**Hand-over note: science museum, music hall**

The museum wants a life-size humanoid robot on a round plinth that really plays an alto saxophone. Recorded solos bore its visitors; they want to see fingers move and hear a reed. Other museums have asked too, so plan for six a year.

**Playing**
- Real sound from the instrument over about two octaves, up to eight notes a second. Their musician will arrange the tunes. A kiosk (theirs) sends the choice.
- One three-minute tune every quarter of an hour, eight hours a day, indoors.
- It turns to the crowd, at least 20° each way, and bows its head by at least 15°.
- Stock instrument: 2.6 kg, neck cork 16 mm. Stock mouthpiece: 90 mm long, shank 22 mm, reed 70 mm.
- Museum staff change a reed in ten minutes, with the instrument left in place.

**Size and site**
- Figure between 1.7 and 2.1 m tall. The exhibit arrives upright through a goods door 1.2 m wide and 2.5 m high.
- 150 kg at most, because of the floor.
- 230 V socket, 450 W.
- No hose or cable visible on the figure.

**Visitors**
- They will lean on it: 200 N at 2 m above the floor must not tip it.
- They will push the lower end of the instrument toward the figure, or an elbow, with 150 N. Nothing may break.
- No crushed fingers, and a stop button that staff can reach standing.

**Money**
- Works cost about €40,000 each.

**Maker**
A usual exhibit builder: own machining, welding, paint and assembly, with regular suppliers for castings, laminates, sheet metal, mouldings, printed parts, rubber, woodwork, circuit boards and catalogue components.

**Design reasoning**

**What the visitors' hands ask**

Three loads size the frame. Leaning gives 200 N × 2 m = 400 N m of tipping moment. A push of 150 N on the instrument's lower mount acts 0.38 m below the neck when the figure stands upright. The same push on an elbow bends the shoulder.

Eight levelling castors on a radius of 404 mm put the tipping edge 404 × cos 22.5° = 373 mm from the centre. At 137 kg that resists 501 N m. A 700 mm plinth, with castors 100 mm further in, would resist only 377 N m. One of 1,000 mm would add about 20 kg, 9 for each steel plate and 2 for deck and skirt, and exceed the floor's 150. So the plinth is 900 mm across, which still passes the door. The steel base plate, 8 mm thick and about 37 kg, keeps weight low.

**Who holds the saxophone**

The obvious robot has two powered arms that hold the instrument. With 150 N at 0.4 m of reach, a shoulder then needs about 60 N m, with elbow and wrist drives besides, and both hands must stay within millimetres of the keys while the body moves. That is too many drives for €40,000.

Instead the head carries everything. A brace hangs from the mouth and holds saxophone and hands, so mouthpiece, keys and fingers form one body. The arms only hang between shoulder and hand. Each has three free hinges and a wrist ball, just enough to follow the hand, and no motors.

The brace is 16 mm square stainless 304. The push bends its top with about 147 N × 0.46 m = 68 N m. It is welded to its collar through a bevel that leaves a 9 × 8 mm root unfused, and the weld sees about 110 MPa. A 12 mm bar would see 235 MPa, beyond the steel's yield of about 205.

**Turn, bow and nod**

The waist turns ±25°. Hoses must pass through its middle, so a crossed-roller ring of 80 mm bore carries a hollow stem; one ring takes the leaning moment where two spaced bearings would need height. Motor, gearbox and belt give 0.19 N m × 50 × 2 × 0.8 = 15 N m. The upper body has an estimated 1.5 kg m²; reaching 30°/s in 0.2 s takes 4 N m.

Bow (−5° to +10°) and nod (−3° to +10°) use self-locking linear actuators, which hold 2.5 and 3.5 kN without power. Gear motors there would need brakes.

- Nod: 2500 N on a lever of 48 mm, 38 mm at full nod, gives 95 N m at worst. With both axes fully forward the push asks 150 N × 0.44 m = 66 N m, and weight an estimated 20.
- Bow: 1000 N on 45 mm gives 45 N m. The push asks 23 N m and weight an estimated 24. That is slightly more than the actuator can move, so its self-locking screw has to hold.

Cheeks, side plates and head levers are 10 mm aluminium, laser cut, with bearing and pin seats reamed. This needs no tooling at six a year.

**Fingers that may stay pressed**

A long note holds a key down for seconds. A small servo would stall and heat; an air cylinder does not mind, and blowing needs compressed air anyway. Each of the eight fingers is a milled aluminium lever on a bronze bush. A 10 mm cylinder at 4 bar pushes 31 N, about 25 N after its spring. The rod acts 21 mm from the pivot and the pad's force 63 mm from it, so the key is pressed with about 8 N. The travel of 9.5° takes 24 ms at 400°/s.

Three fingers of each hand lie on pearls and the fourth on a little-finger plate, which the instrument's supplier lengthens. He also solders on three saddles for the brace. A ninth cylinder works the octave key. The other keys stay undriven.

**Blowing a reed inside a box**

Rubber lips round the beak would have to seal and press the reed at once, and each adjustment would upset the other. So the whole mouthpiece lies in a sealed aluminium chamber. A gasket with a 15.4 mm hole grips the 16 mm cork, and in play the air's only way out is past the reed.

The lip is then free to be only a lip: a silicone roller, pressed with 0 to 10 N by a regulated cylinder and moved 10 mm along the reed by a linear servo. Another cylinder, tipped with foam, is the tongue.

A relief valve opens at 12 kPa. At 15 kPa the door carries about 100 N, little for four M5 screws.

**Legs and skin**

The legs never move. Two stainless pipes, 48.3 × 3.2 mm, stand on bolted foot plates. Leaning bends them with 200 N × 1.65 m = 330 N m, or 34 MPa at the foot.

The skin only passes a visitor's push on to the frame; whether its walls and screws survive that at elbow and head is to be tested. Moulded laminate would need a mould for each of more than twenty shells; for six sets a year the cost aim decides for printed PA12 with 3 mm walls, filled and painted. A thigh is printed in two lengths.

**Air and wires out of sight**

Compressor, tank, regulators and power supply stand in the plinth. Air goes up the right leg and cables up the left, and what the upper body needs passes the stem's 42 mm bore. One type of drive board serves plinth and chest, so a single trunk cable feeds the chest. The valves and the lip's regulator sit there too, and thin tubes run inside the arms and through the hollow wrist balls. One 2 mm tube crosses in the open, from the left hand to the octave cylinder.

**Building it and changing a reed**

Plinth first, then leg pipes, with the leg shells slid down over them and bonded. Pelvis, waist, chest frame and head follow. Brace, instrument and hands are joined aside, and the cork is pushed home. The brace's collar clamps anywhere within 4 mm each way, which tunes the instrument. Arms and skirts come last.

Mouthpiece, lip and tongue all sit on the chamber's rear door. Two screws free the skull cover and four the door, which draws the mouthpiece off the cork. Two more free the shank clamp, so that the mouthpiece comes out for its new reed. Breaker and fuses are reached with half the skirt off.

**Check against the brief**

- Height: met, 1.91 m. Door: met; 2.26 m with plinth, which is 0.9 m wide.
- Stock mouthpiece: met, drawn 90 mm long with a 22 mm shank and a 70 mm reed. Stock instrument: missed, as it needs the soldered saddles and two longer little-finger plates. The museum must be asked whether it agrees; its answer isn't in yet.
- Mass: met by estimate. The parts drawn come to 137 kg, and cables, hoses and paint to about 2. That leaves 11 to the limit; to be weighed.
- Tipping: met by the sum, 137 × 9.81 × 0.373 = 501 N m against 400 with the weight centred. The instrument's overhang and the compressor at the front take an estimated 40 of that, which leaves 461; to be tested in full bow. A lean from behind also puts 200 N × 0.36 m = 72 N m on the bow axis, beyond the 45 that its actuator can move; whether the locked screw holds is to be tested. With the weight it sees (72 + 24) / 0.045 = 2,130 N, so the bow's actuator is rated to hold 2.5 kN at rest.
- Push on the instrument: at the lower mount, brace and nod hold (86 of 95 N m). The bow faces an estimated 47 N m against 45 and relies on its self-locking screw. At the instrument's very end, 0.1 m lower, the push also asks more of the nod than its actuator can move; to be tested. With both axes fully forward that end hangs 0.59 m below the nod axis: (150 × 0.59 + 20) / 0.038 = 2,860 N, so this actuator is rated to hold 3.5 kN at rest.
- Push on an elbow: the shoulder's clamped joint stays closed to about 54 N m against 48, but only at full preload. Tightening by torque can leave a quarter less, and so about 40; a larger screw or a closer way of tightening is to be worked out before release. The waist drive gives way until its hard stop; to be tested.
- Turn: met, 25° each way. Head bow: met, 20° from both axes.
- Kiosk: the plinth has an RS-485 socket for it; the messages are to be agreed with the museum.
- Two octaves: the driven keys cover them for tunes arranged to need no others; how well the reed speaks over that range is to be tested.
- Eight notes a second: the lever is fast enough; valves and long tubes are to be tested.
- Duty: air use per tune is to be tested. Tank and filter need draining daily.
- Reed change: eight screws, two leads and two air tubes, instrument in place; the time is to be tested.
- Power: not shown yet. The compressor's start asks the most: at 9 A it would bring the exhibit to about 470 W, so its soft start is limited to 8 A. That makes 16.7 A × 24 V / 0.9 = 445 W, if the supply reaches its 90 %; that, and whether the compressor still starts, are to be tested. At 89 % it would already be just over 450, and the start would need a lower limit or the supply a better efficiency. Running takes about 390 W at 24 V, about 430 W from the socket at 90 % efficiency.
- No visible hose: missed. The octave cylinder's tube is in the open, and the tube ends in the hands can be seen from the palm side. Printed covers must hide both; their room beside the keys is to be worked out.
- Fingers: missed. The gap under the chest closes from 25 to about 4 mm. A pressure-sensitive edge on the drum cuts the drives. Between brace and chest there is only the controller, which backs the actuator off when its current rises, at about 85 N. Both are to be tested. The chest needs such an edge too, facing the brace, with its lead inside the shell. As the screws lock without power, either edge must make them back off, and the drives must be cut a moment later even if they have not; how is to be worked out.
- Stop button: met, on the back of the pelvis, 1,425 mm above the floor.
- Cost: not costed; the parts list has to be priced before release. Motorless arms, printed shells, laser-cut plates and one board type serve it.

The bonded leg shells cannot be opened for repair, so the exhibit travels in one piece.

The model that follows has neither the covers nor the chest's edge, and nothing in it yet makes the drives back off at an edge. Its release waits for all three, and also for the shoulder's screw or its tightening, the priced parts list and the museum's answer about the instrument.

design.py (build123d, millimetres) builds the pieces and their assembly, and ends with product, the parts list, where each made piece names the folder of its shop programs. Its other words: bodies: what moves as one, the first standing still; joins: how the copies of a body hold; joints: a tree, each at 0 in the pose drawn; loops: pins that close a linkage; couples: gears, screws, belts and cables; followers: pushed along until they touch; cables: drawn only; order: each copy with the way it comes from, and how far; show: about six seconds of the product at work; bends: pressed aside as the other moves; yearly: how many are made in a year; spec: the ratings, loads, sizes and flows of such a product; drives: what moves each axis; tools: tool points with their payload. Part 1 of 5:

FILE: design.py
"""Saxophone-playing exhibit robot on its round plinth. It faces -x; its right side is +y."""

from functools import cache
from math import acos, asin, atan2, copysign, cos, degrees, hypot, pi, radians, sin, tan

from build123d import *


X, Y, Z = Vector(1, 0, 0), Vector(0, 1, 0), Vector(0, 0, 1)
HOME, OVER = Location(), Rot(180, 0, 0)
LEFT, RIGHT = -1, 1
SIDES = (LEFT, RIGHT)
OUT, IN = 1, -1
WALL, BOND = 3, 0.15  # shell wall, glue line
LAND = 1  # a printed edge ends so thick at least
EDGE_BREAK = 0.3  # on the cut edges of skirts and base plate
CLEAR = {2: 2.4, 3: 3.4, 4: 4.5, 5: 5.5, 6: 6.6, 8: 9, 10: 11, 12: 13}
PITCH = {2: 0.4, 3: 0.5, 4: 0.7, 5: 0.8, 6: 1, 8: 1.25, 10: 1.5, 12: 1.75, 15: 1.5}

# ---- Plinth: heights from the floor
DECK, DECK_D, DECK_T, DECK_GAP = 350, 900, 12, 3
FRAME_D, FRAME_T, CASTOR_H, CASTOR_R, CASTOR_COUNT = 872, 8, 82, 404, 8
BASE_TOP, FRAME_TOP = CASTOR_H + FRAME_T, DECK - DECK_T
POST_D, POST_X, POST_Y = 30, 105, 110
SKIRT_T, SKIRT_FOOT, SKIRT_ARC, SKIRT_SCREWS = 1, 72, 179.8, (-84, -28, 28, 84)  # a hand reaches the castors' wheels and the drain cocks under the skirt
VENTS, VENT_W, VENT_Z = [2.5 * k for k in range(-16, 17)], 6, (235, 305)  # outlet slots in the back skirt
FAN_AT, FAN, FAN_T, FAN_HOLES, FAN_SLOT = (-200, -185), 120, 25, 105, 8
GRILLE_AT, GRILLE_TURN, GRILLE, GRILLE_T = (-158, 213), 35, (212, 128), 2
GRILLE_R, SOUND_HOLE = 6.5, (108, 108)
SPEAKER_D, SPEAKER_HOLES = 94, 82  # 4 inch frame
PANEL_X, PANEL_W, PANEL_H, PANEL_T, PANEL_ROW = 424, 170, 135, 3, 60  # it closes the skirt's window to 9 at most
PANEL_Y = {"inlet": -54, "mains": -18, "reset": 18, "kiosk": 54}
# Units on the base plate: x, y and the spacing of their four screws
UNITS = {"Compressor": (-270, 0, 100, 150), "Air tank": (0, 290, 150, 120), "Air unit": (0, 170, 110, 50), "Blow regulator": (0, 40, 64, 36),
         "Power supply": (0, -270, 241, 80), "Amplifier": (240, 190, 116, 50)}
RAIL_AT, RAIL_L, BASE_BOARD_AT, GROMMET_D, DRAIN_AT = (270, -150), 200, (230, 20), 42, ((0, 405), (-55, 400))  # the drain cocks of tank and filter
EARTH_AT, EARTH_WASHER_T, LUG_T, LUG_L = (345, -120), 0.6, 0.8, 18
BOARD, BOARD_HOLES, BOARD_T, BOARD_POST = (110, 80), (102, 72), 1.6, 10
PLUGS = {"in": (-34, 31), "on": (-15, 31), "axis A": (7, 31), "axis B": (33, 31), "bus": (-39, -32), "regulator": (-50, 17), "servo": (-26, -32), "sense A": (-13, -32), "sense B": (0, -32),
         "valves": (28, -32)}

# ---- Figure: heights from the deck
LEG_X, LEG_Y, LEG_D, LEG_WALL, LEG_TOP = -4, 102, 48.3, 3.2, 1045  # 1 1/2 inch pipe
FOOT_PLATE, FOOT_BOLTS, PLUG_T, PLUG_PCD = (112, 76, 10), (84, 52), 12, 32
LEG_WINDOW = (938, 36)  # height and diameter of the hose hole
FOOT_Y, SHIN_FOOT, SHIN_TOP, THIGH_SPLIT = 96, 95, 517, 770  # the thigh is printed in two lengths
ANKLE, HEEL, KNEE = (-44, 134, 25, 48), (56, 78, 38, 55), (-30, 550, 56, 53)  # x, height, radius, half width
KNEE_Y, KNEE_NECK, THIGH_ARCH = 107, (-70, 36, 40, 640), 82
# Lofts: station, then from and to on the two other axes, and the section's fullness
FOOT_ROWS = [(-206, -9, 9, -30, 20, 2.2), (-200, -25, 25, -52, 42, 2.3), (-182, -40, 40, -70, 60, 2.5), (-135, -50, 50, -92, 82, 2.9), (-70, -55, 55, -114, 104, 3.3),
             (-20, -56, 56, -128, 118, 3.3), (30, -55, 55, -128, 118, 3.3), (62, -51, 51, -120, 110, 3.3), (74, -42, 42, -105, 95, 3.3)]
ANKLE_SECTION = (-36, 63, 58, 138, 3)
SHIN_ROWS = [(SHIN_FOOT, *ANKLE_SECTION), (175, *ANKLE_SECTION), (220, -36, 65, 58, 138, 3), (265, -36, 66, 56, 142, 3), (310, -38, 69, 53, 149, 2.9), (360, -44, 73, 49, 157, 2.9),
             (410, -55, 73, 47, 161, 2.9), (440, -63, 67, 49, 161, 3), (470, -70, 56, 53, 159, 3.2), (SHIN_TOP, -74, 38, 57, 157, 3.4)]
CALF_STEPS = [((2, 104), 61, 428, 76, 380), ((10, 98), 49, 214, 61, 275)]  # centre; radius and height at the step, and where it runs out
SHIN_LEDGE, HEEL_STEP = (-92, 500, 460, 35), (58, 22)  # x, heights of its edge and foot, half width; x and height
SHIN_PLATE, SHIN_RIM, SHIN_RIDGE = [(69, 456, 6), (143, 456, 6), (137, 368, 29), (75, 368, 29)], 6, [(14, 165), (16, 300, 200), (4, 390, 200), (-16, 470)]
THIGH_ROWS = [(599, -91, 60, 56, 161, 2.9), (680, -97, 76, 43, 169, 2.6), (750, -101, 90, 29, 176, 2.5), (820, -103, 102, 17, 181, 2.4), (880, -104, 108, 9, 183, 2.4), (930, -104, 116, 1, 182, 2.4),
              (980, -105, 141, -35, 176, 2.4), (1020, -106, 145, -85, 170, 2.4), (1075, -107, 120, -145, 164, 2.5), (1112, -107, 106, -155, 156, 2.6)]
PELVIS_ROWS = [(903, -56, 86, -95, 95, 2.6), (940, -88, 112, -130, 130, 2.6), (983, -104, 138, -155, 155, 2.6), (1025, -108, 143, -166, 166, 2.6), (1075, -108, 121, -164, 164, 2.6),
               (1105, -108, 109, -158, 158, 2.6), (1135, -108, 102, -140, 140, 2.7), (1160, -107, 95, -129, 129, 2.7), (1175, -104, 80, -114, 114, 2.7)]
GROIN = [(22, 924, 12), (50, 966, 200), (93, 1026, 200), (132, 1078, 100), (160, 1107), (200, 1140)]  # the seam of pelvis and thigh, seen from the front
PELVIS_SEAM, SADDLE, SADDLE_R, APRON = -20, 1151, 260, 4
HIP_SCREWS, THIGH_SCREW = ((-33, 1131), (-7, 1131)), (45, 1076)
HIP_TAB_Y, HIP_TAB_T, TAB_SCREWS = 127, 5, (-30, 22)
STOP_BUTTON, STOP_PAD_D = (138, 0, 1075), 50  # on the back of the pelvis, 1425 above the floor

# ---- Waist turn: RU124 crossed-roller ring, HTD 5M belt 56 : 28
PLATE_T = 10
PELVIS_TOP = LEG_TOP + PLATE_T
SEAT_POST, SEAT_PCD, SEAT_D, SEAT_T, SEAT_LIP, SEAT_BORE = 40, 146, 176, 10, 2, 126
RING_H = PELVIS_TOP + SEAT_POST + SEAT_T
RING_BORE, RING_SPLIT, RING_D, RING_W, RING_PCD_IN, RING_PCD_OUT, RING_BOLTS = 80, 122, 165, 22, 97, 148, 10
STEM_D, STEM_BORE, STEM_PILOT, STEM_FLANGE, STEM_PCD, STEM_TOP = 76, 42, 50, 112, 63, 1216
PULLEY_H, PULLEY_W, BELT_PITCH, BELT_W, BIG_TEETH, SMALL_TEETH, BELT_CENTRES, MOTOR_ANGLE = 1063, 18, 5, 15, 56, 28, 76.7, 45
MOTOR_D, MOTOR_PCD, MOTOR_PILOT, MOTOR_SHAFT, MOTOR_KEY = 52, 42, 28, 12, 4
MOTOR_PLATE_T, MOTOR_CLAMP, BELT_TAKE_UP = 6, (14, 34), 4  # the motor plate slides so far each way
RING_START, RING_SINK = 9, (9.5, 5.4)
TURN_RANGE, STOP_AT, STOP_SPREAD, STOP_D, STOP_H, STOP_T = 25, -81, 54, 14, 16, 5  # a sector on the stem meets two posts 1 degree past the range
DRUM_R, DRUM_TOP, DRUM_GROOVE, DRUM_SEAM, DRUM_SCREW = 118, 1308, 1257, -12, 4
EDGE_R, EDGE_T, EDGE_SUNK, EDGE_LEAD = (84, 114), 7, 4.5, 99  # the safety edge on the drum stops the bow when a finger lies under the chest
DISC_TOP = STEM_TOP + PLATE_T

# ---- Pivots: F6900 flanged bearings on ISO 7379 shoulder screws
PIVOT_BORE, PIVOT_D, PIVOT_W, PIVOT_FLANGE, PIVOT_GAP = 10, 22, 6, 1.5, 0.5
PIVOT_SEAT = PIVOT_D - 0.01  # 22 M7
BOW_H, NOD_H, SIDE_Y, BOW_RANGE, NOD_RANGE = 1290, 1585, 25, (-5, 10), (-3, 10)
CHEEK_Y, LEVER_Y = SIDE_Y + PLATE_T + PIVOT_GAP, SIDE_Y - PLATE_T - PIVOT_GAP
ACTUATOR_L, EYE_W, PIN_D, PIN_SEAT = 190, 16, 10, 13
SPIGOT_L = PLATE_T - 1  # a spacer ends inside its plate, so that the pin's head and clip bear on the plate
STOP_ARM, STOP_PIN_D = 34, 10  # under each pivot a pin meets the ends of a curved slot 1 degree past the range
STOP_SEAT = STOP_PIN_D - 0.02  # a press fit for the m6 pin
BOW_PIN, BOW_LEAN, NOD_PIN, NOD_LEAN = (50, 1245), 2, (-42, 1535), 172  # the rod's pin, and the way to the case's pin from +z toward +x
CHEEK_SCREWS, FRAME_X, CARRIER_T, CARRIER_SCREWS = (-28, 28), 80, 4, (1410, 1470)
CHEEK_DOWELS, CARRIER_DOWELS = (-14, 14), (1360, 1440)
CHEEK_DOWEL_D, CARRIER_DOWEL_D, DOWEL_PLAY = 5, 4, 1  # the second dowel of a pair has so much room each way along its slot
FRONT_SCREWS, BACK_SCREWS = ((112, 1347), (112, 1447)), ((75, 1410), (75, 1470))
CHEST_BOARD_AT, MANIFOLD_AT, MANIFOLD_HOLES, VALVES = (-97, 1397), (75, 1414), (30, 128), 12
LIP_REGULATOR_AT, LIP_REGULATOR, LIP_REGULATOR_HOLES = (132, 1397), (15, 50, 82), 62

# ---- Chest
WAIST_R, CHEST_FOOT, COLLAR_R, COLLAR_TOP, CHEST_Y = 75, 1333, 57, 1590, 165
CHEST_BAND, CHEST_NOTCH = (142, 1362, 2.5), (114, 1352, 6)  # y and height where each begins; how far the band stands out, and the notch's width
CHEST_ROWS = [(0, [(-124, CHEST_FOOT, 14), (-147, 1432, 16), (-106, 1503, 70), (-45, 1532, 70), (72, 1536, 45), (110, 1490, 60), (110, 1400, 80), (90, CHEST_FOOT, 14)]),
              (120, [(-114, CHEST_FOOT, 14), (-137, 1432, 16), (-99, 1505, 70), (-42, 1537, 70), (70, 1540, 45), (107, 1490, 60), (107, 1400, 80), (88, CHEST_FOOT, 14)]),
              (CHEST_Y, [(-88, 1336, 24), (-114, 1432, 40), (-88, 1508, 60), (-38, 1543, 60), (66, 1543, 45), (102, 1490, 60), (102, 1400, 80), (84, 1336, 24)])]
SHOULDER_ROWS = [(CHEST_Y, -109, 99, 1338, 1538, 3), (200, -102, 98, 1342, 1552, 2.9), (235, -91, 95, 1366, 1567, 2.7), (265, -81, 92, 1400, 1571, 2.5), (300, -70, 80, 1438, 1562, 2.4), (325, -55, 60, 1468, 1548, 2.2), (343, -24, 26, 1503, 1532, 2)]
SCOOP, SCOOP_R, SCOOP_HOLE = (-2, 369, 1360), 175, 76
SHOULDER_BALL_Y, SHOULDER_BALL_R, SHOULDER_GAP, ARM_DRAW = 251, 45, 4, 39  # an arm is drawn out sideways by ARM_DRAW

# ---- Arms: they hang between shoulder and hand, and follow the nod
SHOULDER, SHOULDER_SPLAY, KNUCKLE_L = (-12, 263, 1487), 34, 35
UPPER_L, FORE_L, WRIST_L, ARM_T, ARM_W, ELBOW_R, WRIST_R, ARM_EDGE = 250, 235, 60, 80, 74, 41, 37, 6
LINK_T, LINK_W, FORK_W, ARM_BLOCKS, ARM_SCREW_Z, FORE_SCREWS = 30, 25, 30, (85, 180), 10.5, (64, 202)
OUTRIGGER_D, OUTRIGGER_WALL, OUTRIGGER_PCD, OUTRIGGER_FLANGE_T, RIB_PCD, RIB_T, CARTRIDGE_L, SHIM_T = 38, 2, 56, 6, 62, 4, 31, 1.6
SPINDLE_SPAN = CARTRIDGE_L + 0.1  # between the bearings' flanges: the sleeve is a little long, so that the clamp does not load the balls
SPINDLE_SLEEVE_D, SPINDLE_SLEEVE_L = 13.5, SPINDLE_SPAN - 2 * (PIVOT_W - PIVOT_FLANGE)
BALL_R = 30
STUD_BALL_R, STUD_PLAY, STUD_D, STUD_BORE, STUD_NECK, STUD_SHANK, SOCKET_PCD = 16, 0.3, 14, 8, 43, 28, 42

# ---- Head
NECK_R, NECK_FOOT, NECK_TOP, SLEEVE_SCREW = 50, 1578, 1654, 1646
HEAD_ROWS = [(1638, -62, 54, -53, 53, 2), (1650, -92, 73, -68, 68, 2.1), (1666, -111, 93, -81, 81, 2.1), (1690, -122, 114, -98, 98, 2.1), (1720, -126, 132, -111, 111, 2.1), (1755, -123, 143, -119, 119, 2.1),
             (1790, -116, 143, -121, 121, 2.1), (1825, -104, 134, -114, 114, 2.1), (1855, -87, 120, -98, 98, 2.1), (1878, -66, 98, -74, 74, 2.1), (1892, -42, 72, -48, 48, 2), (1899, -14, 42, -22, 22, 2)]
HEAD_SEAM = [(0, 1600), (0, 1655), (52, 1715), (150, 1850)]
SKULL_COVER = (62, 1815)  # half width and top
EYE_AT, EYE, CROWN_W, CROWN_T, CROWN_FOOT = (-104, 37, 1754), (21, 30, 28), 82, 10, ((-130, 1866), (170, 1828))
EYE_TURN, EYE_RIM, EYE_RIM_TILT, EYE_RIM_ROLL, EYE_RIM_RISE = -20, (26.5, 22.5), 7, -5, 1
CROWN_BEVEL = (128, 164)  # from and to, as radii about the crown's centre
MICROPHONE = (-40, 0, 1885)
EAR = [(-52, 1826, 14), (18, 1830, 28), (20, 1737, 20), (-54, 1737, 20)]
MOUTH_AT, MOUTH_RISE, MOUTH_RING_D, CROWN_CENTRE = (-125, 0, 1678), 8, 46, (15, 1765)
# Mouth frame: x along the mouthpiece, reed upward
NOSE, NOSE_D, COLLAR_L, FITTING_D, FLANGE_X, FLANGE_T = -40, 25, 20, 36, 34, 6
TUNING, SLIT, COLLAR_LUG = 4, 1.5, (18, -13)  # the collar clamps anywhere within TUNING of its place, and takes the cork along in the mouthpiece
FITTING_BORES, CORK_D, CORK_END = (19, 27), 16, 66
CHAMBER_X, CHAMBER_Y, CHAMBER_Z, CHAMBER_WALL, CHAMBER_ROUNDS, DOOR_L = (40, 132), 41, (-24, 78), 8, (22, 16), 34
GASKET_T, GASKET_SEAT, GASKET_W = 2, 1.6, 4  # metal meets metal when a gasket is squeezed by a fifth
CORNER_SCREW, FACE_SCREW, CHAMBER_SCREWS, LEVER_SCREWS, LEVER_DOWEL = 7, (47, 24), (68, 110), (139, 152), 100
LEVER_TOP, HEAD_PLATE_X, HEAD_PLATE_T, INLET_X, CABLE_WINDOW_X = (92, 160), (60, 200), 8, 108, 180
SHANK_X, SHANK_D, SHANK_CLAMP_T, REED_TIP, REED_L, REED_Z, BEAK = 44, 22, 12, 134, 70, 10, ((103, -13), (134, 7.5))  # a stock alto mouthpiece of 90 on a cork of 16
LIP_DECK_Z, LIP_DECK_Y, LIP_DECK_T, GUIDE_Y, GUIDE_H, BRIDGE_T, SERVO_X, SERVO_L = 25, 30, 8, 21, 10, 8, 47, 36
LIP_X, LIP_Z, LIP_D, LIP_W, HUB_D, LIP_AXLE_D, LIP_FORK = 120, 18.4, 13, 15, 7, 4, (10, 24)  # the lip rolls on the reed, 9 to 19 from its tip
LIP_AXLE_SEAT = LIP_AXLE_D - 0.05  # a press fit in acetal
TONGUE_Z, TONGUE_PAD, REST_W, REST_SCREWS = 9, 5, 15, (-12, -5.5)
DOOR_PORTS = {"relief": (0, 54), "sensor": (-23, 6), "tube": (-21, 58), "lead": (21, 58)}
LIP_RANGE, TOOTH_RANGE = (-5, 5), (-1.5, 1.5)

# ---- Saxophone frame: origin at the neck socket, z up the body, x toward the player
SAX_AT, SAX_TILT, BODY_L, BODY_R, BELL_TURN = (-221, 0, 1620), 12, 470, (12.5, 29), 222
BOW_R, BELL_ROWS = 44, [(88, -470, 32, 3), (95, -328, 38, 3), (98, -306, 39.5, 10), (104, -287, 43, 19), (112, -273, 49, 27), (118, -266, 56, 31), (120, -264, 62, 32)]  # out, height, radius, lean
BRACE_X, BRACE, BRACE_FOOT, BRACKET_T, SAX_MOUNTS, SAX_BOSS_X = 59, (16, 16), -426, 6, (-30, -280, -412), 34
BRACE_ROOT = (9, 8)  # the brace's top is bevelled at 45 degrees round this face, and the weld to the collar fills the groove
MOUNT_Y, MOUNT_PLATE, MOUNT_HOLE = 16, (48, 20, 5), 8  # the studs set the saxophone 4 each way along x and 1.5 across
HAND_AT, HAND_TURN = {LEFT: (36, -154, -172), RIGHT: (30, 134, -403)}, 127
THUMB_AT, THUMB_FACE, THUMB_GAP = (-24, -150), 47, 1
KEY_ROD = {LEFT: (-26, 27), RIGHT: (-24, 37)}
KEY_CUPS = {LEFT: (26, (-127, -157, -187, -217)), RIGHT: (30, (-349, -381, -413, -445))}
# An alto's touches: x of their faces; y and z of three pearls and of the little finger's spatula (G sharp, low C)
TOUCH_X, TOUCHES = {LEFT: -49.8, RIGHT: -55.8}, {LEFT: [(-20, -137), (-23, -161), (-20, -185), (-28, -206)], RIGHT: [(3, -367), (0, -392), (3, -417), (8, -437)]}
KEY_LIFT, OCTAVE_ROD, OCTAVE_LIFT = {LEFT: 8, RIGHT: 9.2}, (24, 14), 7

# ---- Hand frame: origin at the wrist ball, x toward the fingers, y out of the back of the hand
FINGER_PITCH, FINGER_W, FINGER_EAR, KNUCKLE, KNUCKLE_D, BUSH_D, FINGER_RANGE = 22, 15, 3.8, (84, -4), 5, 8, (-4, 5.5)
FINGERS = [(k - 1.5) * FINGER_PITCH for k in range(4)]
HAND_W, HAND_T, WRIST_X, BLOCK_X, PALM_Y, CYLINDER_Y = 2 * FINGER_PITCH, 5, (18, 24), (42, 62), (-24, 27), 17
PAD_AT, PAD_SLOPE, PAD_H = (160, -8), 37, 4
HAND_SCREWS, BRACKET_SCREWS, PALM_SCREWS = ((21, -14), (21, 19), (46, 2), (58, 2)), ((34, -13), (58, -13)), (46, 58)
BRACKET_HOLE, BRACKET_WASHER_T = 8, 3  # a hand is set 2 each way on its bracket, and a pad's height by the thread of its clevis
PALM_ARCS, PALM_ARC_X = ((46, 62), (32, 52)), 78  # radius and end of each groove, and their centre
CYLINDER_D, CYLINDER_L, STROKE, ROD_D, ROD_OUT, PRESSER_L = 15, 20, 5, 4, 4.5, 12  # 10 bore pin cylinder with an M15 x 1.5 barrel
ROD_HOME, ROD_LIFT = 15, 1.5  # a vented rod ends so deep in its barrel; fingers and lip are drawn so far into their stroke
BARREL_OUT, BARREL_SINK = 1.5, 17  # a finger's cylinder stands one turn out of its block, with its hexagon in a countersink


# ---------------------------------------------------------------- drawing aids
def spot(point, way):
    """A place on a face; its z points out of the work."""
    return Location(Plane(Vector(point), z_dir=way))


def circle_of(d, count, start=0.0, centre=(0, 0)):
    return [(centre[0] + d / 2 * cos(radians(start + 360 * k / count)), centre[1] + d / 2 * sin(radians(start + 360 * k / count))) for k in range(count)]


def corners(a, b, centre=(0, 0)):
    return [(centre[0] + i * a / 2, centre[1] + j * b / 2) for i in (-1, 1) for j in (-1, 1)]


def upright(points, z, way=Z):
    return [spot((x, y, z), way) for x, y in points]


def across(points, y):
    """Places on the face at y, looking away from the middle plane."""
    return [spot((x, y, z), Y * copysign(1, y)) for x, z in points]


def both(points):
    """An outline from its half on the positive side of the first axis."""
    return [*points, *[(-p[0], *p[1:]) for p in reversed(points) if p[0]]]


def flanks(points):
    """An outline from its half on the positive side of the second axis."""
    return [*points, *[(p[0], -p[1], *p[2:]) for p in reversed(points) if p[1]]]


def outline(points):
    """A face through corners (a, b) or (a, b, radius)."""
    if sum(p[0] * q[1] - q[0] * p[1] for p, q in zip(points, [*points[1:], points[0]])) < 0:
        points = points[::-1]
    runs = []
    for k, p in enumerate(points):
        a, b, c = (Vector(q[0], q[1]) for q in (points[k - 1], p, points[(k + 1) % len(points)]))
        u, v, r = (a - b).normalized(), (c - b).normalized(), p[2] if len(p) > 2 else 0
        half = radians(u.get_angle(v)) / 2
        runs.append((b + u * (r / tan(half)), b + (u + v).normalized() * (r / sin(half) - r), b + v * (r / tan(half))) if r else (b,))
    edges = []
    for run, after in zip(runs, [*runs[1:], runs[0]]):
        edges += [Edge.make_three_point_arc(*run)] if len(run) > 1 else []
        edges += [Edge.make_line(run[-1], after[0])] if (run[-1] - after[0]).length > 1e-6 else []
    return Face(Wire(edges))


def slab(plane, points, start, end):
    """The outline on that plane, drawn out along its normal."""
    return Solid.extrude(plane.offset(start) * outline(points), plane.z_dir * (end - start))


def block(x0, x1, y0, y1, z0, z1, r=0):
    return slab(Plane.XY, [(x0, y0, r), (x1, y0, r), (x1, y1, r), (x0, y1, r)], z0, z1)


def rod(a, b, d):
    return Solid.make_cylinder(d / 2, (Vector(b) - Vector(a)).length, Plane(Vector(a), z_dir=Vector(b) - Vector(a)))


def ball(centre, r):
    return Solid.make_sphere(r, Plane(Vector(centre)))


def turned(profile):
    """Revolves (radius, z) about z."""
    return revolve(Plane.XZ * outline(profile), Axis.Z)


def cut(*shapes):
    add(list(shapes), mode=Mode.SUBTRACT)


def keep(shape):
    add(shape, mode=Mode.INTERSECT)


def common(a, b):
    return Part((a & b).solids())


HOLES = []  # the hole table of the piece last built


def hole(d, places, depth, under=0, **how):
    """Holes from each place inward; they begin `under` below it."""
    places = [p * Pos(0, 0, -under) for p in places]
    with Locations(*places):
        Cylinder(d / 2, depth, align=(Align.CENTER, Align.CENTER, Align.MAX), mode=Mode.SUBTRACT)
        if "countersink" in how:
            Cone(0, how["countersink"] / 2, how["countersink"] / 2, align=(Align.CENTER, Align.CENTER, Align.MAX), mode=Mode.SUBTRACT)
    HOLES.extend({"at": p.position, "along": -Plane(p).z_dir, "d": d, "depth": depth, **how} for p in places)


def clearance(size, places, depth, under=0, sunk=False):
    hole(CLEAR[size], places, depth, under, **({"countersink": round(2.24 * size + 0.1, 1)} if sunk else {}))


def tapped(size, places, depth, under=0, blind=False, pitch=None):
    """A thread; in a blind hole the tap drill goes three pitches further."""
    pitch = pitch or PITCH[size]
    hole(size, places, depth, under, tap=size, pitch=pitch, blind=blind)
    if blind:
        with Locations(*[p * Pos(0, 0, -under - depth) for p in places]):
            Cylinder(round(size - pitch, 1) / 2, 3 * pitch, align=(Align.CENTER, Align.CENTER, Align.MAX), mode=Mode.SUBTRACT)


def reamed(d, places, depth, under=0, both_ends=False):
    """A through hole with a lead-in of 0.5."""
    hole(d, places, depth, under, ream=d, countersink=d + 1)
    if both_ends:
        hole(round(d) - 1, [p * Pos(0, 0, -under - depth) * OVER for p in places], 1, countersink=d + 1)


def dowelled(d, places, depth):
    """A blind seat for so much of a dowel."""
    hole(d, places, depth + 2, ream=d, countersink=d + 1, exact=True)


def dowel_slots(d, places):
    """The mouth of a slot at the second place of each pair; it points at the first."""
    return [Plane(b.position, x_dir=b.position - a.position, z_dir=Plane(b).z_dir) * slot(-d / 2 - DOWEL_PLAY, d / 2 + DOWEL_PLAY, d) for a, b in zip(places[::2], places[1::2])]


def hole_and_slot(d, places, depth):
    """For each pair of dowels a reamed hole that locates and a milled slot that clocks, both with a lead-in of 0.5."""
    reamed(d, places[::2], depth)
    for face in dowel_slots(d, places):
        extrude(face, amount=-depth, mode=Mode.SUBTRACT)
        chamfer([e for e in edges() if face.distance_to(e @ 0.5) < 0.01], 0.5)


def along(place, start, end, d):
    """A cylinder on a place's own axis."""
    return rod((place * Pos(0, 0, start)).position, (place * Pos(0, 0, end)).position, d)


def screw_wells(places, size, within, reach=45, floor=3):
    """Bosses from a shell's wall to the faces that it is screwed to, each with a well for the head."""
    for p in places:
        add(common(along(p, -floor, reach, 2 * size + 4), within))
    cut(*[along(p, 0, reach + 20, 2 * size + 0.5) for p in places])
    cut(*[along(p, -floor - 1, 1, CLEAR[size]) for p in places])


# ---------------------------------------------------------------- lofted skins
def even(rows, count):
    """Rows at even steps, on curves that pass through the given ones and never overshoot them."""
    steps = [hypot(b[0] - a[0], max(abs(v - u) for u, v in zip(a[1:5], b[1:5]))) for a, b in zip(rows, rows[1:])]
    rates = [[(v - u) / h for u, v in zip(a, b)] for a, b, h in zip(rows, rows[1:], steps)]
    slopes = [rates[0], *([2 * p * q / (p + q) if p * q > 0 else 0 for p, q in zip(a, b)] for a, b in zip(rates, rates[1:])), rates[-1]]
    out = []
    for i in range(count):
        s, k = i * sum(steps) / (count - 1), 0
        while k < len(steps) - 1 and s > steps[k]:
            s, k = s - steps[k], k + 1
        t, h = s / steps[k], steps[k]
        out.append([(1 + 2 * t) * (1 - t) ** 2 * a + t * (1 - t) ** 2 * h * p + t * t * (3 - 2 * t) * b + t * t * (t - 1) * h * q for a, b, p, q in zip(rows[k], rows[k + 1], slopes[k], slopes[k + 1])])
    return out


def section(a0, a1, b0, b1, n, count=24):
    """Points round a superellipse."""
    turns = [2 * pi * k / count for k in range(count)]
    reach = [(abs(cos(t)) ** n + abs(sin(t)) ** n) ** (-1 / n) for t in turns]
    return [((a0 + a1) / 2 + (a1 - a0) / 2 * r * cos(t), (b0 + b1) / 2 + (b1 - b0) / 2 * r * sin(t)) for t, r in zip(turns, reach)]


@cache
def lofted(rows, wall, axis, count):
    place = {"z": lambda s, a, b: Vector(a, b, s), "y": lambda s, a, b: Vector(a, s, b), "x": lambda s, a, b: Vector(s, a, b)}[axis]
    grid = [[place(r[0], *p) for p in section(*r[1:])] for r in even(rows, count)]
    way, wires = place(1, 0, 0), []
    for i, ring in enumerate(grid):
        middle, normals = sum(ring, Vector()) / len(ring), []
        for k, p in enumerate(ring):
            normal = (ring[(k + 1) % len(ring)] - ring[k - 1]).cross(grid[min(i + 1, count - 1)][k] - grid[max(i - 1, 0)][k]).normalized()
            normals.append(normal if normal.dot(p - middle) > 0 else -normal)
        rise = sum(v.dot(way) for v in normals) / len(ring)
        flat = [v - way * v.dot(way) for v in normals]
        points = [p - way * (wall * rise) - f * (wall * (1 - rise * v.dot(way)) / f.dot(f)) for p, v, f in zip(ring, normals, flat)]
        wires.append(Wire([Edge.make_spline(points, periodic=True, parameters=list(range(len(ring) + 1)))]))
    return Solid.make_loft(wires)


def skin(rows, wall=0, axis="z", count=22):
    """A smooth solid through the rows; with wall, the same so much further in."""
    return lofted(tuple(rows), wall, axis, count)


def room(rows, axis="z", count=22, start=2, end=2):
    """The hollow of a skin; it runs out through both ends."""
    return skin([(rows[0][0] - start, *rows[0][1:]), *rows[1:-1], (rows[-1][0] + end, *rows[-1][1:])], WALL, axis, count)


def trim(rows, window, proud, lift=0, **how):
    """A plate that lies on a skin, as far as the window reaches."""
    return common(window, skin(rows, -lift - proud, **how)) - skin(rows, -lift - BOND, **how)


def sided(part, side):
    """The piece as drawn for the right side, or its mirror image for the left."""
    return part if side == RIGHT else mirror(part, Plane.XZ)


# ---------------------------------------------------------------- frames
FIGURE = Pos(0, 0, DECK)
MOUTH = Pos(*MOUTH_AT) * Rot(0, -MOUTH_RISE, 0)
SAX = Pos(*SAX_AT) * Rot(0, SAX_TILT, 0)
HAND_ON_SAX = {s: Pos(*HAND_AT[s]) * Rot(180 * (s == RIGHT), 0, 0) * Rot(0, 0, HAND_TURN) for s in SIDES}
HAND = {s: SAX * HAND_ON_SAX[s] for s in SIDES}
MOUTH_ON_SAX = SAX.inverse() * MOUTH


def point(frame, *xyz):
    return (frame * Pos(*xyz)).position


def arm_frames(side):
    """Knuckle, upper arm and forearm as they reach the hand (x along the link, z the hinge axis), and the angle at the elbow."""
    root = Vector(SHOULDER[0], side * SHOULDER[1], SHOULDER[2])
    reach, splay = HAND[side].position - root, radians(SHOULDER_SPLAY)
    pitch = atan2(-reach.X, -reach.Z) - asin(-side * reach.Y * tan(splay) / hypot(reach.X, reach.Z))
    normal = Vector(-cos(splay), side * sin(splay), 0).rotate(Axis.Y, degrees(pitch)) * side
    outward = Vector(sin(splay), side * cos(splay), 0).rotate(Axis.Y, degrees(pitch))
    top = root + outward * KNUCKLE_L
    span, fore = HAND[side].position - top, FORE_L + WRIST_L
    swing = degrees(acos((UPPER_L ** 2 + span.length ** 2 - fore ** 2) / (2 * UPPER_L * span.length)))
    down = span.normalized().rotate(Axis((0, 0, 0), normal), -swing)
    elbow = top + down * UPPER_L
    ahead = (HAND[side].position - elbow).normalized()
    return [Location(Plane(o, x_dir=x, z_dir=normal)) for o, x in ((root, outward), (top, down), (elbow, ahead))] + [ahead.get_angle(-down)]


KNUCKLE_FRAME, UPPER, FORE, ELBOW_ANGLE = ({s: arm_frames(s)[k] for s in SIDES} for k in range(4))


# ---------------------------------------------------------------- screw places that shells share with the frame
HIP_AT = [p for s in SIDES for p in across(HIP_SCREWS, s * (HIP_TAB_Y + 3))]
THIGH_AT = [p for s in SIDES for p in across([THIGH_SCREW], s * (HIP_TAB_Y + 3))]
STOP_BUTTON_AT = spot(STOP_BUTTON, X)
DRUM_AT = Rot(0, 0, DRUM_SCREW - 90) * spot((DRUM_R - 1, 0, STEM_TOP + PLATE_T / 2), X)
DRUM_HALVES = [Rot(0, 0, DRUM_SEAM + turn) for turn in (0, 180)]
FRONT_AT = [spot((-FRAME_X, s * y, z), X) for s in SIDES for y, z in FRONT_SCREWS]
BACK_AT = [spot((FRAME_X + CARRIER_T + 3, s * y, z), X) for s in SIDES for y, z in BACK_SCREWS]
SHOULDER_XZ = (SHOULDER[0], SHOULDER[2])
RIB_AT = {s: across(circle_of(RIB_PCD, 4, 0, SHOULDER_XZ), s * (CHEST_Y + WALL)) for s in SIDES}
SLEEVE_AT = [p for s in SIDES for p in across([(0, SLEEVE_SCREW)], s * (LEVER_Y + PLATE_T + 3))]
FACE_AT = [spot((FLANGE_X + FLANGE_T, s * FACE_SCREW[0], FACE_SCREW[1]), X) for s in SIDES]
SKULL_AT = [spot((HEAD_PLATE_X[1] + 3, s * 20, CHAMBER_Z[0] - HEAD_PLATE_T / 2), X) for s in SIDES]
UPPER_AT = {s: [spot((x, y * (FORK_W / 2 + 3), z * ARM_SCREW_Z), Y * y) for z in (-1, 1) for x, y in zip(ARM_BLOCKS, (-s, s))] for s in SIDES}
FORE_AT = {z: [spot((x, -LINK_W / 2 - 3, z * ARM_SCREW_Z), -Y) for x in FORE_SCREWS] for z in (-1, 1)}
PALM_AT = [spot((x, PALM_Y[1] + 3, z * FINGER_PITCH), Y) for x in PALM_SCREWS for z in (-1, 1)]
SOCKET_AT = [spot((WRIST_X[1], y, z), X) for y, z in circle_of(SOCKET_PCD, 4, 45)]
ARM_HOSE = (SHOULDER[0] - 8, SHOULDER[2] - 48)


# ---------------------------------------------------------------- legs
def barrel(size, y, more=0):
    x, z, r, half = size
    return rod((x, y - half - more, z), (x, y + half + more, z), 2 * (r + more))


def ankle_socket(start):
    a0, a1, b0, b1, n = ANKLE_SECTION
    points = section(a0 - 0.3, a1 + 0.3, b0 - 0.3 - FOOT_Y, b1 + 0.3 - FOOT_Y, n)
    return Solid.extrude(Face(Wire([Edge.make_spline([Vector(*p, start) for p in points], periodic=True, parameters=list(range(len(points) + 1)))])), Z * 120)


@cache
def foot_shell():
    with BuildPart() as p:
        add(skin(FOOT_ROWS, axis="x", count=18))
        for size in (ANKLE, HEEL):
            drum = barrel(size, 0)
            add(drum.fillet(3, drum.edges().filter_by(GeomType.CIRCLE)))
        add(slab(Plane.XZ, [(-76, 72), (-66, ANKLE[1]), (-22, ANKLE[1]), (-14, 72)], -44, 44))
        cut(block(-250, 150, -80, 80, -150, 0), block(HEEL_STEP[0], 150, -80, 80, -1, HEEL_STEP[1]))
        cut(common(skin(FOOT_ROWS, WALL, axis="x", count=18), block(-200, 68, -80, 80, -1, SHIN_FOOT - WALL) - block(HEEL_STEP[0] - WALL, 150, -90, 90, -2, HEEL_STEP[1] + WALL)))
        cut(rod((HEEL[0], -HEEL[3] + 6, HEEL[1]), (HEEL[0], HEEL[3] - 6, HEEL[1]), 2 * HEEL[2] - 8) - block(-60, 70, -50, 50, SHIN_FOOT - WALL, 150))
        cut(ankle_socket(SHIN_FOOT - BOND))
        cut(rod((LEG_X, LEG_Y - FOOT_Y, 50), (LEG_X, LEG_Y - FOOT_Y, 120), LEG_D + 1))
        cut(*[barrel((*size[:2], 8, 1.5), s * (size[3] - 0.5)) for size in (ANKLE, HEEL) for s in SIDES])  # seats for the discs' spigots
    return p.part


def make_foot_shell(side):
    return sided(foot_shell(), side)


def make_foot_plate_trim():
    with BuildPart() as p:
        add(trim(FOOT_ROWS, slab(Plane.XY, flanks([(-136, 22, 3), (-72, 32, 3)]), 50, 130), 2, axis="x", count=18))
    return p.part


def make_disc(size):
    """The blue cap of a barrel: a rim, a hollow ring and a low dome, on a spigot."""
    r, high = size, 4 + size / 12
    with BuildPart() as p:
        turned([(0, -1.5), (7.8, -1.5), (7.8, BOND), (r, BOND), (r, high - 1, 2), (0.78 * r, high, 1), (0.72 * r, high - 1.5, 1), (0.6 * r, high, 4), (0, high + 1)])
    return p.part


@cache
def shin_shell():
    def steps(more):
        return [Pos(*centre) * Rot(0, 0, -85) * Solid.revolve(Plane.XZ * outline([(r - more, z + copysign(more, z - far)), (90, z + copysign(more, z - far)), (90, far), (out - more, far)]), 170, Axis.Z)
                for centre, r, z, out, far in CALF_STEPS]
    x, edge, foot, half = SHIN_LEDGE
    ledge = common(slab(Plane.XZ, [(-66, foot), (x, edge, 3), (x, SHIN_TOP, 3), (-50, SHIN_TOP), (-50, foot)], -200, 0), Pos(0, KNEE_Y) * slab(Plane.XY, flanks([(x - 1, half, 6), (-62, half + 11), (-50, half + 8)]), 400, 600))
    hollow = common(room(SHIN_ROWS, count=18), block(-120, 120, 0, 200, 0, SHIN_TOP - WALL)) - steps(WALL)
    band = lambda a, b: slab(Plane.XZ, [(q[0] + a, *q[1:]) for q in SHIN_RIDGE] + [(q[0] + b, *q[1:]) for q in SHIN_RIDGE[::-1]], -200, 0)
    rim = Solid.extrude(Plane.YZ.offset(-120) * Face(outline(SHIN_PLATE).outer_wire().offset_2d(SHIN_RIM), [outline(SHIN_PLATE).outer_wire().offset_2d(0.5)]), X * 95)
    with BuildPart() as p:
        add([skin(SHIN_ROWS, count=18), ledge])
        add([common(window, skin(SHIN_ROWS, -2.5, count=18)) for window in (rim, band(-8, 0))])
        cut(*steps(0))
        cut(hollow - barrel((*KNEE[:3], 80), KNEE_Y, WALL))
        cut(barrel((*KNEE[:3], 80), KNEE_Y, BOND))
        cut(rod((LEG_X, LEG_Y, 470), (LEG_X, LEG_Y, 560), LEG_D + 1))
    return p.part


def shin_lay(side):
    """A shin is drawn as it lies in the printer, from corner to corner."""
    return Rot(40 * side, -25, 0)


def make_shin_shell(side):
    shell = sided(shin_shell(), side)
    with BuildPart() as p:
        add(shin_lay(side) * shell)
    return p.part


@cache
def shin_plate():
    with BuildPart() as p:
        add(trim(SHIN_ROWS, slab(Plane.YZ, SHIN_PLATE, -120, -10), 2, count=18))
    return p.part


def make_shin_plate(side):
    return sided(shin_plate(), side)


def knee_neck(more=0, foot=KNEE[1]):
    x0, x1, half, top = KNEE_NECK
    return block(x0 - more, x1 + more, -half - more, half + more, foot, top + more, 22 + more)


def make_knee():
    with BuildPart() as p:
        add(barrel(KNEE, 0))
        fillet(p.edges().filter_by(GeomType.CIRCLE), 9)
        add(knee_neck(foot=SHIN_TOP + 1) - block(-100, KNEE[0], -60, 60, 0, KNEE[1]))
        cut(barrel(KNEE, 0, -5), knee_neck(-WALL, KNEE[1]))
        with BuildSketch(Plane.XY.offset(KNEE[1] - 70)):
            with Locations((LEG_X, 0)):
                SlotCenterToCenter(2 * (KNEE_Y - LEG_Y), LEG_D + 0.7, rotation=90)
        extrude(amount=200, mode=Mode.SUBTRACT)
        cut(*[barrel((*KNEE[:2], 8, 1.5), s * (KNEE[3] - 0.5)) for s in SIDES])
    return p.part


def groin(gap=0):
    """All that belongs to the pelvis, seen from the front."""
    return slab(Plane.YZ, both([(p[0] + gap, p[1] - gap, *p[2:]) for p in GROIN] + [(200 + gap, 1250)]), -200, 200)


@cache
def thigh():
    arch = (*KNEE[:2], THIGH_ARCH, 90)
    with BuildPart() as p:
        add(skin(THIGH_ROWS))
        cut(common(room(THIGH_ROWS), block(-200, 200, -200, 200, THIGH_ROWS[0][0] + WALL, 1200)) - barrel(arch, KNEE_Y, WALL) - Pos(0, KNEE_Y) * knee_neck(WALL))
        cut(barrel(arch, KNEE_Y), Pos(0, KNEE_Y) * knee_neck(BOND))
        cut(rod((LEG_X, LEG_Y, 600), (LEG_X, LEG_Y, 700), LEG_D + 1))
        cut(groin(1))
    return p.part


@cache
def lower_thigh():
    with BuildPart() as p:
        add(thigh())
        keep(block(-200, 200, -10, 200, 500, THIGH_SPLIT))
        add((lap_section(2, THIGH_SPLIT - 5, THIGH_SPLIT - 0.5) + lap_section(WALL + 0.3, THIGH_SPLIT - 1, THIGH_SPLIT + 10)) - lap_section(WALL + 2.8, THIGH_SPLIT - 9, THIGH_SPLIT + 12))
    return p.part


def lap_section(inset, z0, z1):
    """A straight spigot that fits the thigh at its split."""
    row = min(even(THIGH_ROWS, 400), key=lambda r: abs(r[0] - THIGH_SPLIT))
    points = section(row[1] + inset, row[2] - inset, row[3] + inset, row[4] - inset, row[5])
    return Solid.extrude(Face(Wire([Edge.make_spline([Vector(*q, z0) for q in points], periodic=True, parameters=list(range(len(points) + 1)))])), Z * (z1 - z0))


@cache
def upper_thigh():
    with BuildPart() as p:
        add(thigh())
        keep(block(-200, 200, -10, 200, THIGH_SPLIT + 0.05, 1200))
        screw_wells(THIGH_AT[1:], 4, skin(THIGH_ROWS, 1.5))
    return p.part


def make_lower_thigh(side):
    return sided(lower_thigh(), side)


def make_upper_thigh(side):
    return sided(upper_thigh(), side)


# ---------------------------------------------------------------- pelvis and waist
def saddle(more=0):
    return rod((-200, 0, SADDLE + SADDLE_R), (200, 0, SADDLE + SADDLE_R), 2 * (SADDLE_R + more))


@cache
def pelvis():
    apron = slab(Plane.YZ, both([(36, 983, 6), (72, 1050, 100), (100, 1172)]), -150, -30)
    with BuildPart() as p:
        add(skin(PELVIS_ROWS, count=16))
        add(common(apron, skin(PELVIS_ROWS, -APRON, count=16)))
        cut(saddle())
        cut(common(room(PELVIS_ROWS, count=16), block(-200, 200, -200, 200, GROIN[0][1] + WALL + 2, PELVIS_ROWS[-1][0] - WALL)) - saddle(WALL))
        keep(groin())
        cut(rod((0, 0, 1100), (0, 0, 1200), STEM_D + 6))
        screw_wells(HIP_AT, 4, skin(PELVIS_ROWS, 1.5, count=16))
    return p.part


def make_pelvis_front():
    with BuildPart() as p:
        add(pelvis())
        keep(block(-200, PELVIS_SEAM - 0.2, -200, 200, 800, 1200) + block(-30, -0.2, -60, 60, 1140, 1200))
    return p.part


def make_pelvis_back():
    with BuildPart() as p:
        add(pelvis())
        cut(block(-200, PELVIS_SEAM + 0.2, -200, 200, 800, 1200), block(-30, 0.2, -60.4, 60.4, 1139, 1200))
        add(along(STOP_BUTTON_AT, -40, 0, STOP_PAD_D) - skin(PELVIS_ROWS, 1.5, count=16))
        cut(along(STOP_BUTTON_AT, -40, -WALL, STOP_PAD_D - 2 * WALL))
        hole(22.4, [STOP_BUTTON_AT], WALL)
    return p.part


def make_pelvis_plate_trim():
    with BuildPart() as p:
        add(trim(PELVIS_ROWS, slab(Plane.YZ, both([(44, 1075, 14), (64, 1160)]), -150, -30), 2, APRON, count=16))
        cut(saddle(3))
    return p.part


def make_drum_half():
    r, top, groove, inside, (a, b), seat = DRUM_R, DRUM_TOP, DRUM_GROOVE, DRUM_R - WALL, EDGE_R, DRUM_TOP - EDGE_SUNK
    with BuildPart() as p:
        turned([(STEM_D / 2 + 1, 1187), (r - 3, 1203, 4), (r, 1208, 4), (r, groove - 4, 2), (r - 2, groove), (r + 2, groove + 4, 2), (r + 3, top, 5),
                (b, top), (b, seat), (a, seat), (a, top), (WAIST_R + 6, top), (WAIST_R + 6, seat - WALL), (r - 0.5, seat - WALL, 2),
                (r - 1, groove + 6), (r - 5, groove), (inside, groove - 6), (inside, DISC_TOP + 3), (inside - 6, DISC_TOP + 3), (inside - 6, DISC_TOP + 0.2), (inside, DISC_TOP + 0.2),
                (inside, STEM_TOP - 0.2), (inside - 6, STEM_TOP - 0.2), (inside - 6, STEM_TOP - 3), (inside, STEM_TOP - 3), (inside - 2, 1206.5), (STEM_D / 2 + 1, 1190)])
        keep(block(0.2, 200, -200, 200, 1100, 1400))
        cut(along(DRUM_AT, 0, 5, 8.2), along(DRUM_AT, -5, 1, CLEAR[4]))
        hole(10, upright([(EDGE_LEAD, 0)], seat), WALL)
    return p.part


def make_safety_edge():
    (a, b), seat = EDGE_R, DRUM_TOP - EDGE_SUNK
    with BuildPart() as p:
        turned([(a + 0.3, seat), (b - 0.3, seat), (b - 0.3, seat + EDGE_T, 2), (a + 0.3, seat + EDGE_T, 2)])
        keep(block(0.2, 200, -200, 200, 1100, 1400))
    return p.part


# ---------------------------------------------------------------- chest and shoulders
@cache
def chest_body(wall=0):
    """Ruled between side profiles, so that the panels meet in creases."""
    rows = [(-y, q) for y, q in CHEST_ROWS[:0:-1]] + CHEST_ROWS
    wires = []
    for y, points in rows:
        ways = [(Vector(b[0] - a[0], b[1] - a[1]).normalized(), Vector(c[0] - b[0], c[1] - b[1]).normalized()) for a, b, c in zip([points[-1], *points], points, [*points[1:], points[0]])]
        moves = [(u + v).cross(Z) * (wall / (1 + u.dot(v))) for u, v in ways]
        inset = [(q[0] + m.X, q[1] + m.Y, q[2] - wall) for q, m in zip(points, moves)]
        wires.append((Plane.XZ.offset(-y + copysign(wall, y) * (abs(y) == CHEST_Y)) * outline(inset)).outer_wire())
    return Solid.make_loft(wires, ruled=True)


def collar(wall=0):
    return Solid.revolve(Plane.XZ * outline([(0, 1500), (84 - wall, 1500), (67 - wall, 1530, 30), (COLLAR_R - wall, COLLAR_TOP + wall), (0, COLLAR_TOP + wall)]), 360, Axis.Z)


@cache
def chest():
    (band_y, band_z, proud), (notch_y, notch_z, wide) = CHEST_BAND, CHEST_NOTCH
    waist = Solid.revolve(Plane.XZ * outline([(0, BOW_H - 2), (WAIST_R, BOW_H - 2), (WAIST_R, CHEST_FOOT - 4, 10), (WAIST_R + 8, CHEST_FOOT + 2.5), (0, CHEST_FOOT + 2.5)]), 360, Axis.Z)
    with BuildPart() as p:
        add(chest_body())
        add([collar(), waist])
        add([common(block(-200, 200, *sorted((s * band_y, s * (CHEST_Y - 1))), band_z, 1600), chest_body(-proud)) for s in SIDES])
        cut(*[block(-160, -60, *sorted((s * notch_y, s * band_y)), notch_z, notch_z + wide) - chest_body(1.2) for s in SIDES])
        cut(block(-160, -100, -1, 1, CHEST_FOOT + 10, 1430) - chest_body(1))  # the line between the breast panels
        cut(chest_body(WALL))
        cut(collar(WALL), rod((0, 0, BOW_H - 5), (0, 0, CHEST_FOOT + 10), 2 * (WAIST_R - WALL)))
        cut(slab(Plane.XZ, [(-62, 1415, 20), (50, 1415, 20), (50, 1530, 20), (-62, 1530, 20)], -CHEST_Y - 1, -CHEST_Y + 3.5), slab(Plane.XZ, [(-62, 1415, 20), (50, 1415, 20), (50, 1530, 20), (-62, 1530, 20)], CHEST_Y - 3.5, CHEST_Y + 1))
    return p.part

def make_chest_front():
    with BuildPart() as p:
        add(chest())
        keep(block(-200, -0.2, -200, 200, 1200, 1700))
        for place in FRONT_AT:
            add(common(along(place, -70, -CARRIER_T, 12), chest_body(1.5)))
        hole(5, FRONT_AT, 10, CARRIER_T)
    return p.part


def make_chest_back():
    with BuildPart() as p:
        add(chest())
        keep(block(0.2, 200, -200, 200, 1200, 1700))
        screw_wells(BACK_AT, 4, chest_body(1.5))
        cut(*[slab(Plane.YZ, [(-45, z, 1.9), (45, z, 1.9), (45, z + 4, 1.9), (-45, z + 4, 1.9)], 90, 130) for z in range(1420, 1470, 10)])  # vents
    return p.part


@cache
def shoulder_shell():
    def socket(more):
        r, y = SHOULDER_BALL_R + SHOULDER_GAP + more, SHOULDER_BALL_Y
        return OUTRIGGER[RIGHT] * Solid.revolve(Plane.XZ * outline([(0, y - r), (r, y - r, r - 0.5), (r, y + ARM_DRAW + r, r - 0.5), (0, y + ARM_DRAW + r)]), 360, Axis.Z)
    with BuildPart() as p:
        add(skin(SHOULDER_ROWS, axis="y", count=16))
        cut(common(room(SHOULDER_ROWS, "y", 16), block(-200, 200, CHEST_Y + WALL, 336, 1300, 1600)) - ball(SCOOP, SCOOP_R + WALL) - socket(WALL))
        cut(ball(SCOOP, SCOOP_R), socket(0))
        cut(along(OUTRIGGER[RIGHT], CHEST_Y + 10, SHOULDER_BALL_Y, SCOOP_HOLE))
        hole(OUTRIGGER_D + 8, across([SHOULDER_XZ], CHEST_Y + 5), 6)
        hole(12, across([ARM_HOSE], CHEST_Y + 5), 6)
        clearance(4, RIB_AT[RIGHT], WALL)
    return p.part


def make_shoulder_shell(side):
    return sided(shoulder_shell(), side)


# ---------------------------------------------------------------- arms
def arm_body(plan, wall=0, edge=ARM_EDGE):
    """A link's plan, drawn out to its thickness and rounded."""
    plan = plan.offset_2d(-wall) if wall else plan
    body = Solid.extrude(Pos(0, 0, wall - ARM_T / 2) * Face(plan), Z * (ARM_T - 2 * wall))
    return body.fillet(edge - wall, body.edges().filter_by(lambda e: abs(e.tangent_at(0.5).Z) < 0.1))


@cache
def upper_body(wall=0):
    w, r = ARM_W / 2, ELBOW_R
    return arm_body(outline(flanks([(-23, w, 14), (UPPER_L - 60, w - 2, 80), (UPPER_L - 25, r, 60), (UPPER_L + r, r, r - 0.5)])).outer_wire(), wall)


@cache
def fore_body(wall=0):
    r = WRIST_R
    plan = [(-14, 20, 12), (-14, -50, 36), (52, -52, 40), (84, -31, 60), (FORE_L - 42, -28, 40), (FORE_L - 20, -r, 30), (FORE_L + r, -r, r - 0.5), (FORE_L + r, r, r - 0.5), (FORE_L - 20, r, 60), (FORE_L - 45, 33, 60), (70, 33, 80), (30, 38, 20)]
    return arm_body(outline(plan).outer_wire(), wall)


def arm_half(z):
    return block(-100, 400, -100, 100, *sorted((z * 0.15, z * 60)))


@cache
def upper_shell(side):
    link, spindle = Pos(UPPER_L, 0) * Rot(0, 0, 180 - ELBOW_ANGLE[side]), UPPER[side].inverse() * CLOCKED[side]
    centre = point(spindle, 0, 0, SHOULDER_BALL_Y)
    with BuildPart() as p:
        add(upper_body())
        add([rod((UPPER_L - 22, -22, -16), (UPPER_L - 22, -22, 16), 54), ball(centre, SHOULDER_BALL_R)])  # the point of the elbow, the shoulder ball
        cut(upper_body(WALL), rod((UPPER_L - 22, -22, -13), (UPPER_L - 22, -22, 13), 48), ball(centre, SHOULDER_BALL_R - WALL))
        cut(along(spindle, SHOULDER_BALL_Y - 60, SHOULDER_BALL_Y, 58), *[along(spindle * q, 0, 40, 9) for q in CARTRIDGE_AT])
        cut(link * slab(Plane.XY, [(0, -30), (75, -44), (75, 30), (0, 14)], -16.5, 16.5))  # way out for the forearm link and the hose
        cut(block(126, 168, -8, 8, *sorted((side * (ARM_T / 2 - 1), side * ARM_T)), 3))
        cut(*[rod((UPPER_L, 0, z * (ARM_T / 2 - 1.6)), (UPPER_L, 0, z * ARM_T), 16) for z in (-1, 1)])
        screw_wells(UPPER_AT[side], 3, upper_body(1.5), 30)
    return p.part


def make_upper_arm_shell(side, face):
    with BuildPart() as p:
        add(upper_shell(side))
        keep(arm_half(side * face))
    return p.part


@cache
def fore_shell(side):
    def upper_arm(more):
        r = ELBOW_R + more
        return Rot(0, 0, ELBOW_ANGLE[side] - 9) * slab(Plane.XY, [(-r, -r, r - 0.5), (200, -r), (200, 120), (-120, 120), (-120, 10), (-r, 10)], -60, 60)
    wrist = (FORE_L + WRIST_L, 0, 0)
    with BuildPart() as p:
        add(fore_body())
        cut(fore_body(WALL) - upper_arm(1.5 + WALL) - ball(wrist, BALL_R + 1.5 + WALL))
        cut(upper_arm(1.5), ball(wrist, BALL_R + 1.5))
        cut(block(-20, LAND, -60, 0, -60, 60))  # the tip under the elbow is blunt
        cut(block(10, 90, -28, LINK_W / 2 + 1, -16, 16), rod((FORE_L, 0, 0), wrist, 20))
        cut(*[rod((FORE_L, 0, z * (ARM_T / 2 - 1.6)), (FORE_L, 0, z * ARM_T), 16) for z in (-1, 1)])
        screw_wells(FORE_AT[1] + FORE_AT[-1], 3, fore_body(1.5))
    return p.part


def make_forearm_shell(side, face):
    with BuildPart() as p:
        add(fore_shell(side))
        keep(arm_half(side * face))
    return p.part


def egg(centre, sizes):
    """An ellipsoid with these half axes; its poles lie on z."""
    return Pos(*centre) * Solid.make_sphere(1).transform_geometry(Matrix([[sizes[0], 0, 0, 0], [0, sizes[1], 0, 0], [0, 0, sizes[2], 0], [0, 0, 0, 1]]))


def make_forearm_inlay(z):
    with BuildPart() as p:
        add(fore_body(-2.5))
        keep(egg((136, -43, z * 43), (82, 31, 32)))
        cut(fore_body(-BOND))
    return p.part


def make_shoulder_badge(side):
    with BuildPart() as p:
        add(upper_body(-4))
        keep(slab(Plane.XY, flanks([(2, 0, 30), (-14, 26), (-14, 45), (16, 45), (26, 30, 20), (52, 16, 30), (112, 11, 6)]), *sorted((side * 22, side * 50))))
        cut(upper_body(-BOND), ball(point(UPPER[side].inverse() * OUTRIGGER[side], 0, 0, SHOULDER_BALL_Y), SHOULDER_BALL_R + 1))
    return p.part


def make_arm_strip(z):
    with BuildPart() as p:
        extrude(Plane.XZ.offset(ARM_W / 2 + 2) * outline([(22, z * 18, 4), (170, z * 22, 4), (170, z * 33, 4), (22, z * 33, 4)]), amount=-6)
        cut(upper_body(-BOND))
    return p.part


def make_wrist_socket():
    with BuildPart() as p:
        with BuildSketch():
            Circle(BALL_R)
            Circle(STUD_BALL_R + STUD_PLAY, mode=Mode.SUBTRACT)
            add(outline([(0, 12.5), (WRIST_X[0], 12.5), (WRIST_X[0], 40), (0, 40)]), mode=Mode.INTERSECT)
        revolve(axis=Axis.X)
        clearance(3, SOCKET_AT, 30)
    return p.part


def make_wrist_cap():
    with BuildPart() as p:
        with BuildSketch():
            Circle(BALL_R)
            Circle(STUD_BALL_R + STUD_PLAY, mode=Mode.SUBTRACT)
            add(outline([(0, 13), (-8, 13), (-30, 31), (0, 40)]), mode=Mode.INTERSECT)
        revolve(axis=Axis.X)
        hole(4, SOCKET_AT, 8, WRIST_X[1])
    return p.part


def make_palm_cover():
    edge = [(5, 0, 40), (12, 26, 30), (27, 37, 4), (31, 52, 5), (43, 52, 5), (47, 45, 4), (68, 45, 4), (76, 50, 5), (85, 40, 5), (77, 27, 10), (75, 0)]
    with BuildPart() as p:
        extrude(Plane.XZ.offset(-PALM_Y[1]) * outline([*edge[:-1], *[(q[0], -q[1], q[2]) for q in edge[-2:0:-1]]]), amount=-6)
        fillet(p.faces().sort_by(Axis.Y)[-1].edges(), 2.5)
        cut(ball((0, 0, 0), BALL_R + 0.4))
        cut(*[common(spot((PALM_ARC_X, PALM_Y[1] + 5, 0), Y) * Solid.extrude(Face(Wire.make_circle(r + 1), [Wire.make_circle(r - 1)]), Z * 2), block(0, end, 0, 50, -60, 60)) for r, end in PALM_ARCS])
        clearance(3, PALM_AT, 3)
        hole(6.2, PALM_AT, 4, -4)
    return p.part


# ---------------------------------------------------------------- head
def make_neck_sleeve():
    with BuildPart() as p:
        turned([(NECK_R - WALL, NECK_FOOT), (NECK_R, NECK_FOOT), (NECK_R, NECK_TOP), (NECK_R - WALL, NECK_TOP)])
        screw_wells(SLEEVE_AT, 4, rod((0, 0, NECK_FOOT), (0, 0, NECK_TOP), 2 * NECK_R - WALL), 30)
    return p.part


def head_skin(wall=0):
    return skin(HEAD_ROWS, wall)


def skull_side(gap):
    half, top = SKULL_COVER
    return common(slab(Plane.XZ, [(x + gap, z - gap) for x, z in HEAD_SEAM] + [(200, 1850), (200, 1600)], -150, 150), slab(Plane.YZ, both([(half - gap, 1590), (half - gap, top - gap, 25 - gap)]), -10, 210))


@cache
def head():
    brow = [(84, 1752), (80, 1846, 62), (0, 1853, 200)]
    ridge = slab(Plane.YZ, both(brow), -150, -20) - slab(Plane.YZ, both([(83, 1745), (75, 1840, 58), (0, 1847, 200)]), -160, -10)
    with BuildPart() as p:
        add(head_skin())
        cut(ridge - head_skin(1.3))
        cut(head_skin(WALL))
        cut(rod((0, 0, 1600), (0, 0, 1660), 2 * NECK_R + 0.8), MOUTH * rod((-30, 0, 0), (40, 0, 0), FITTING_D + 3))
    return p.part


def make_head_shell():
    with BuildPart() as p:
        add(head())
        cut(skull_side(-0.2))
        for place in FACE_AT:
            add(common(along(MOUTH * place, -50, -FLANGE_T, 11), head_skin(1.5)))
        hole(5, [MOUTH * q for q in FACE_AT], 9, FLANGE_T)
        cut(rod(Vector(MICROPHONE) - Z * 20, Vector(MICROPHONE) + Z * 20, 9.9))  # the microphone's seat
    return p.part


def make_skull_cover():
    with BuildPart() as p:
        add(head())
        keep(skull_side(0.2))
        screw_wells([MOUTH * q for q in SKULL_AT], 4, head_skin(1.5), 50)
    return p.part
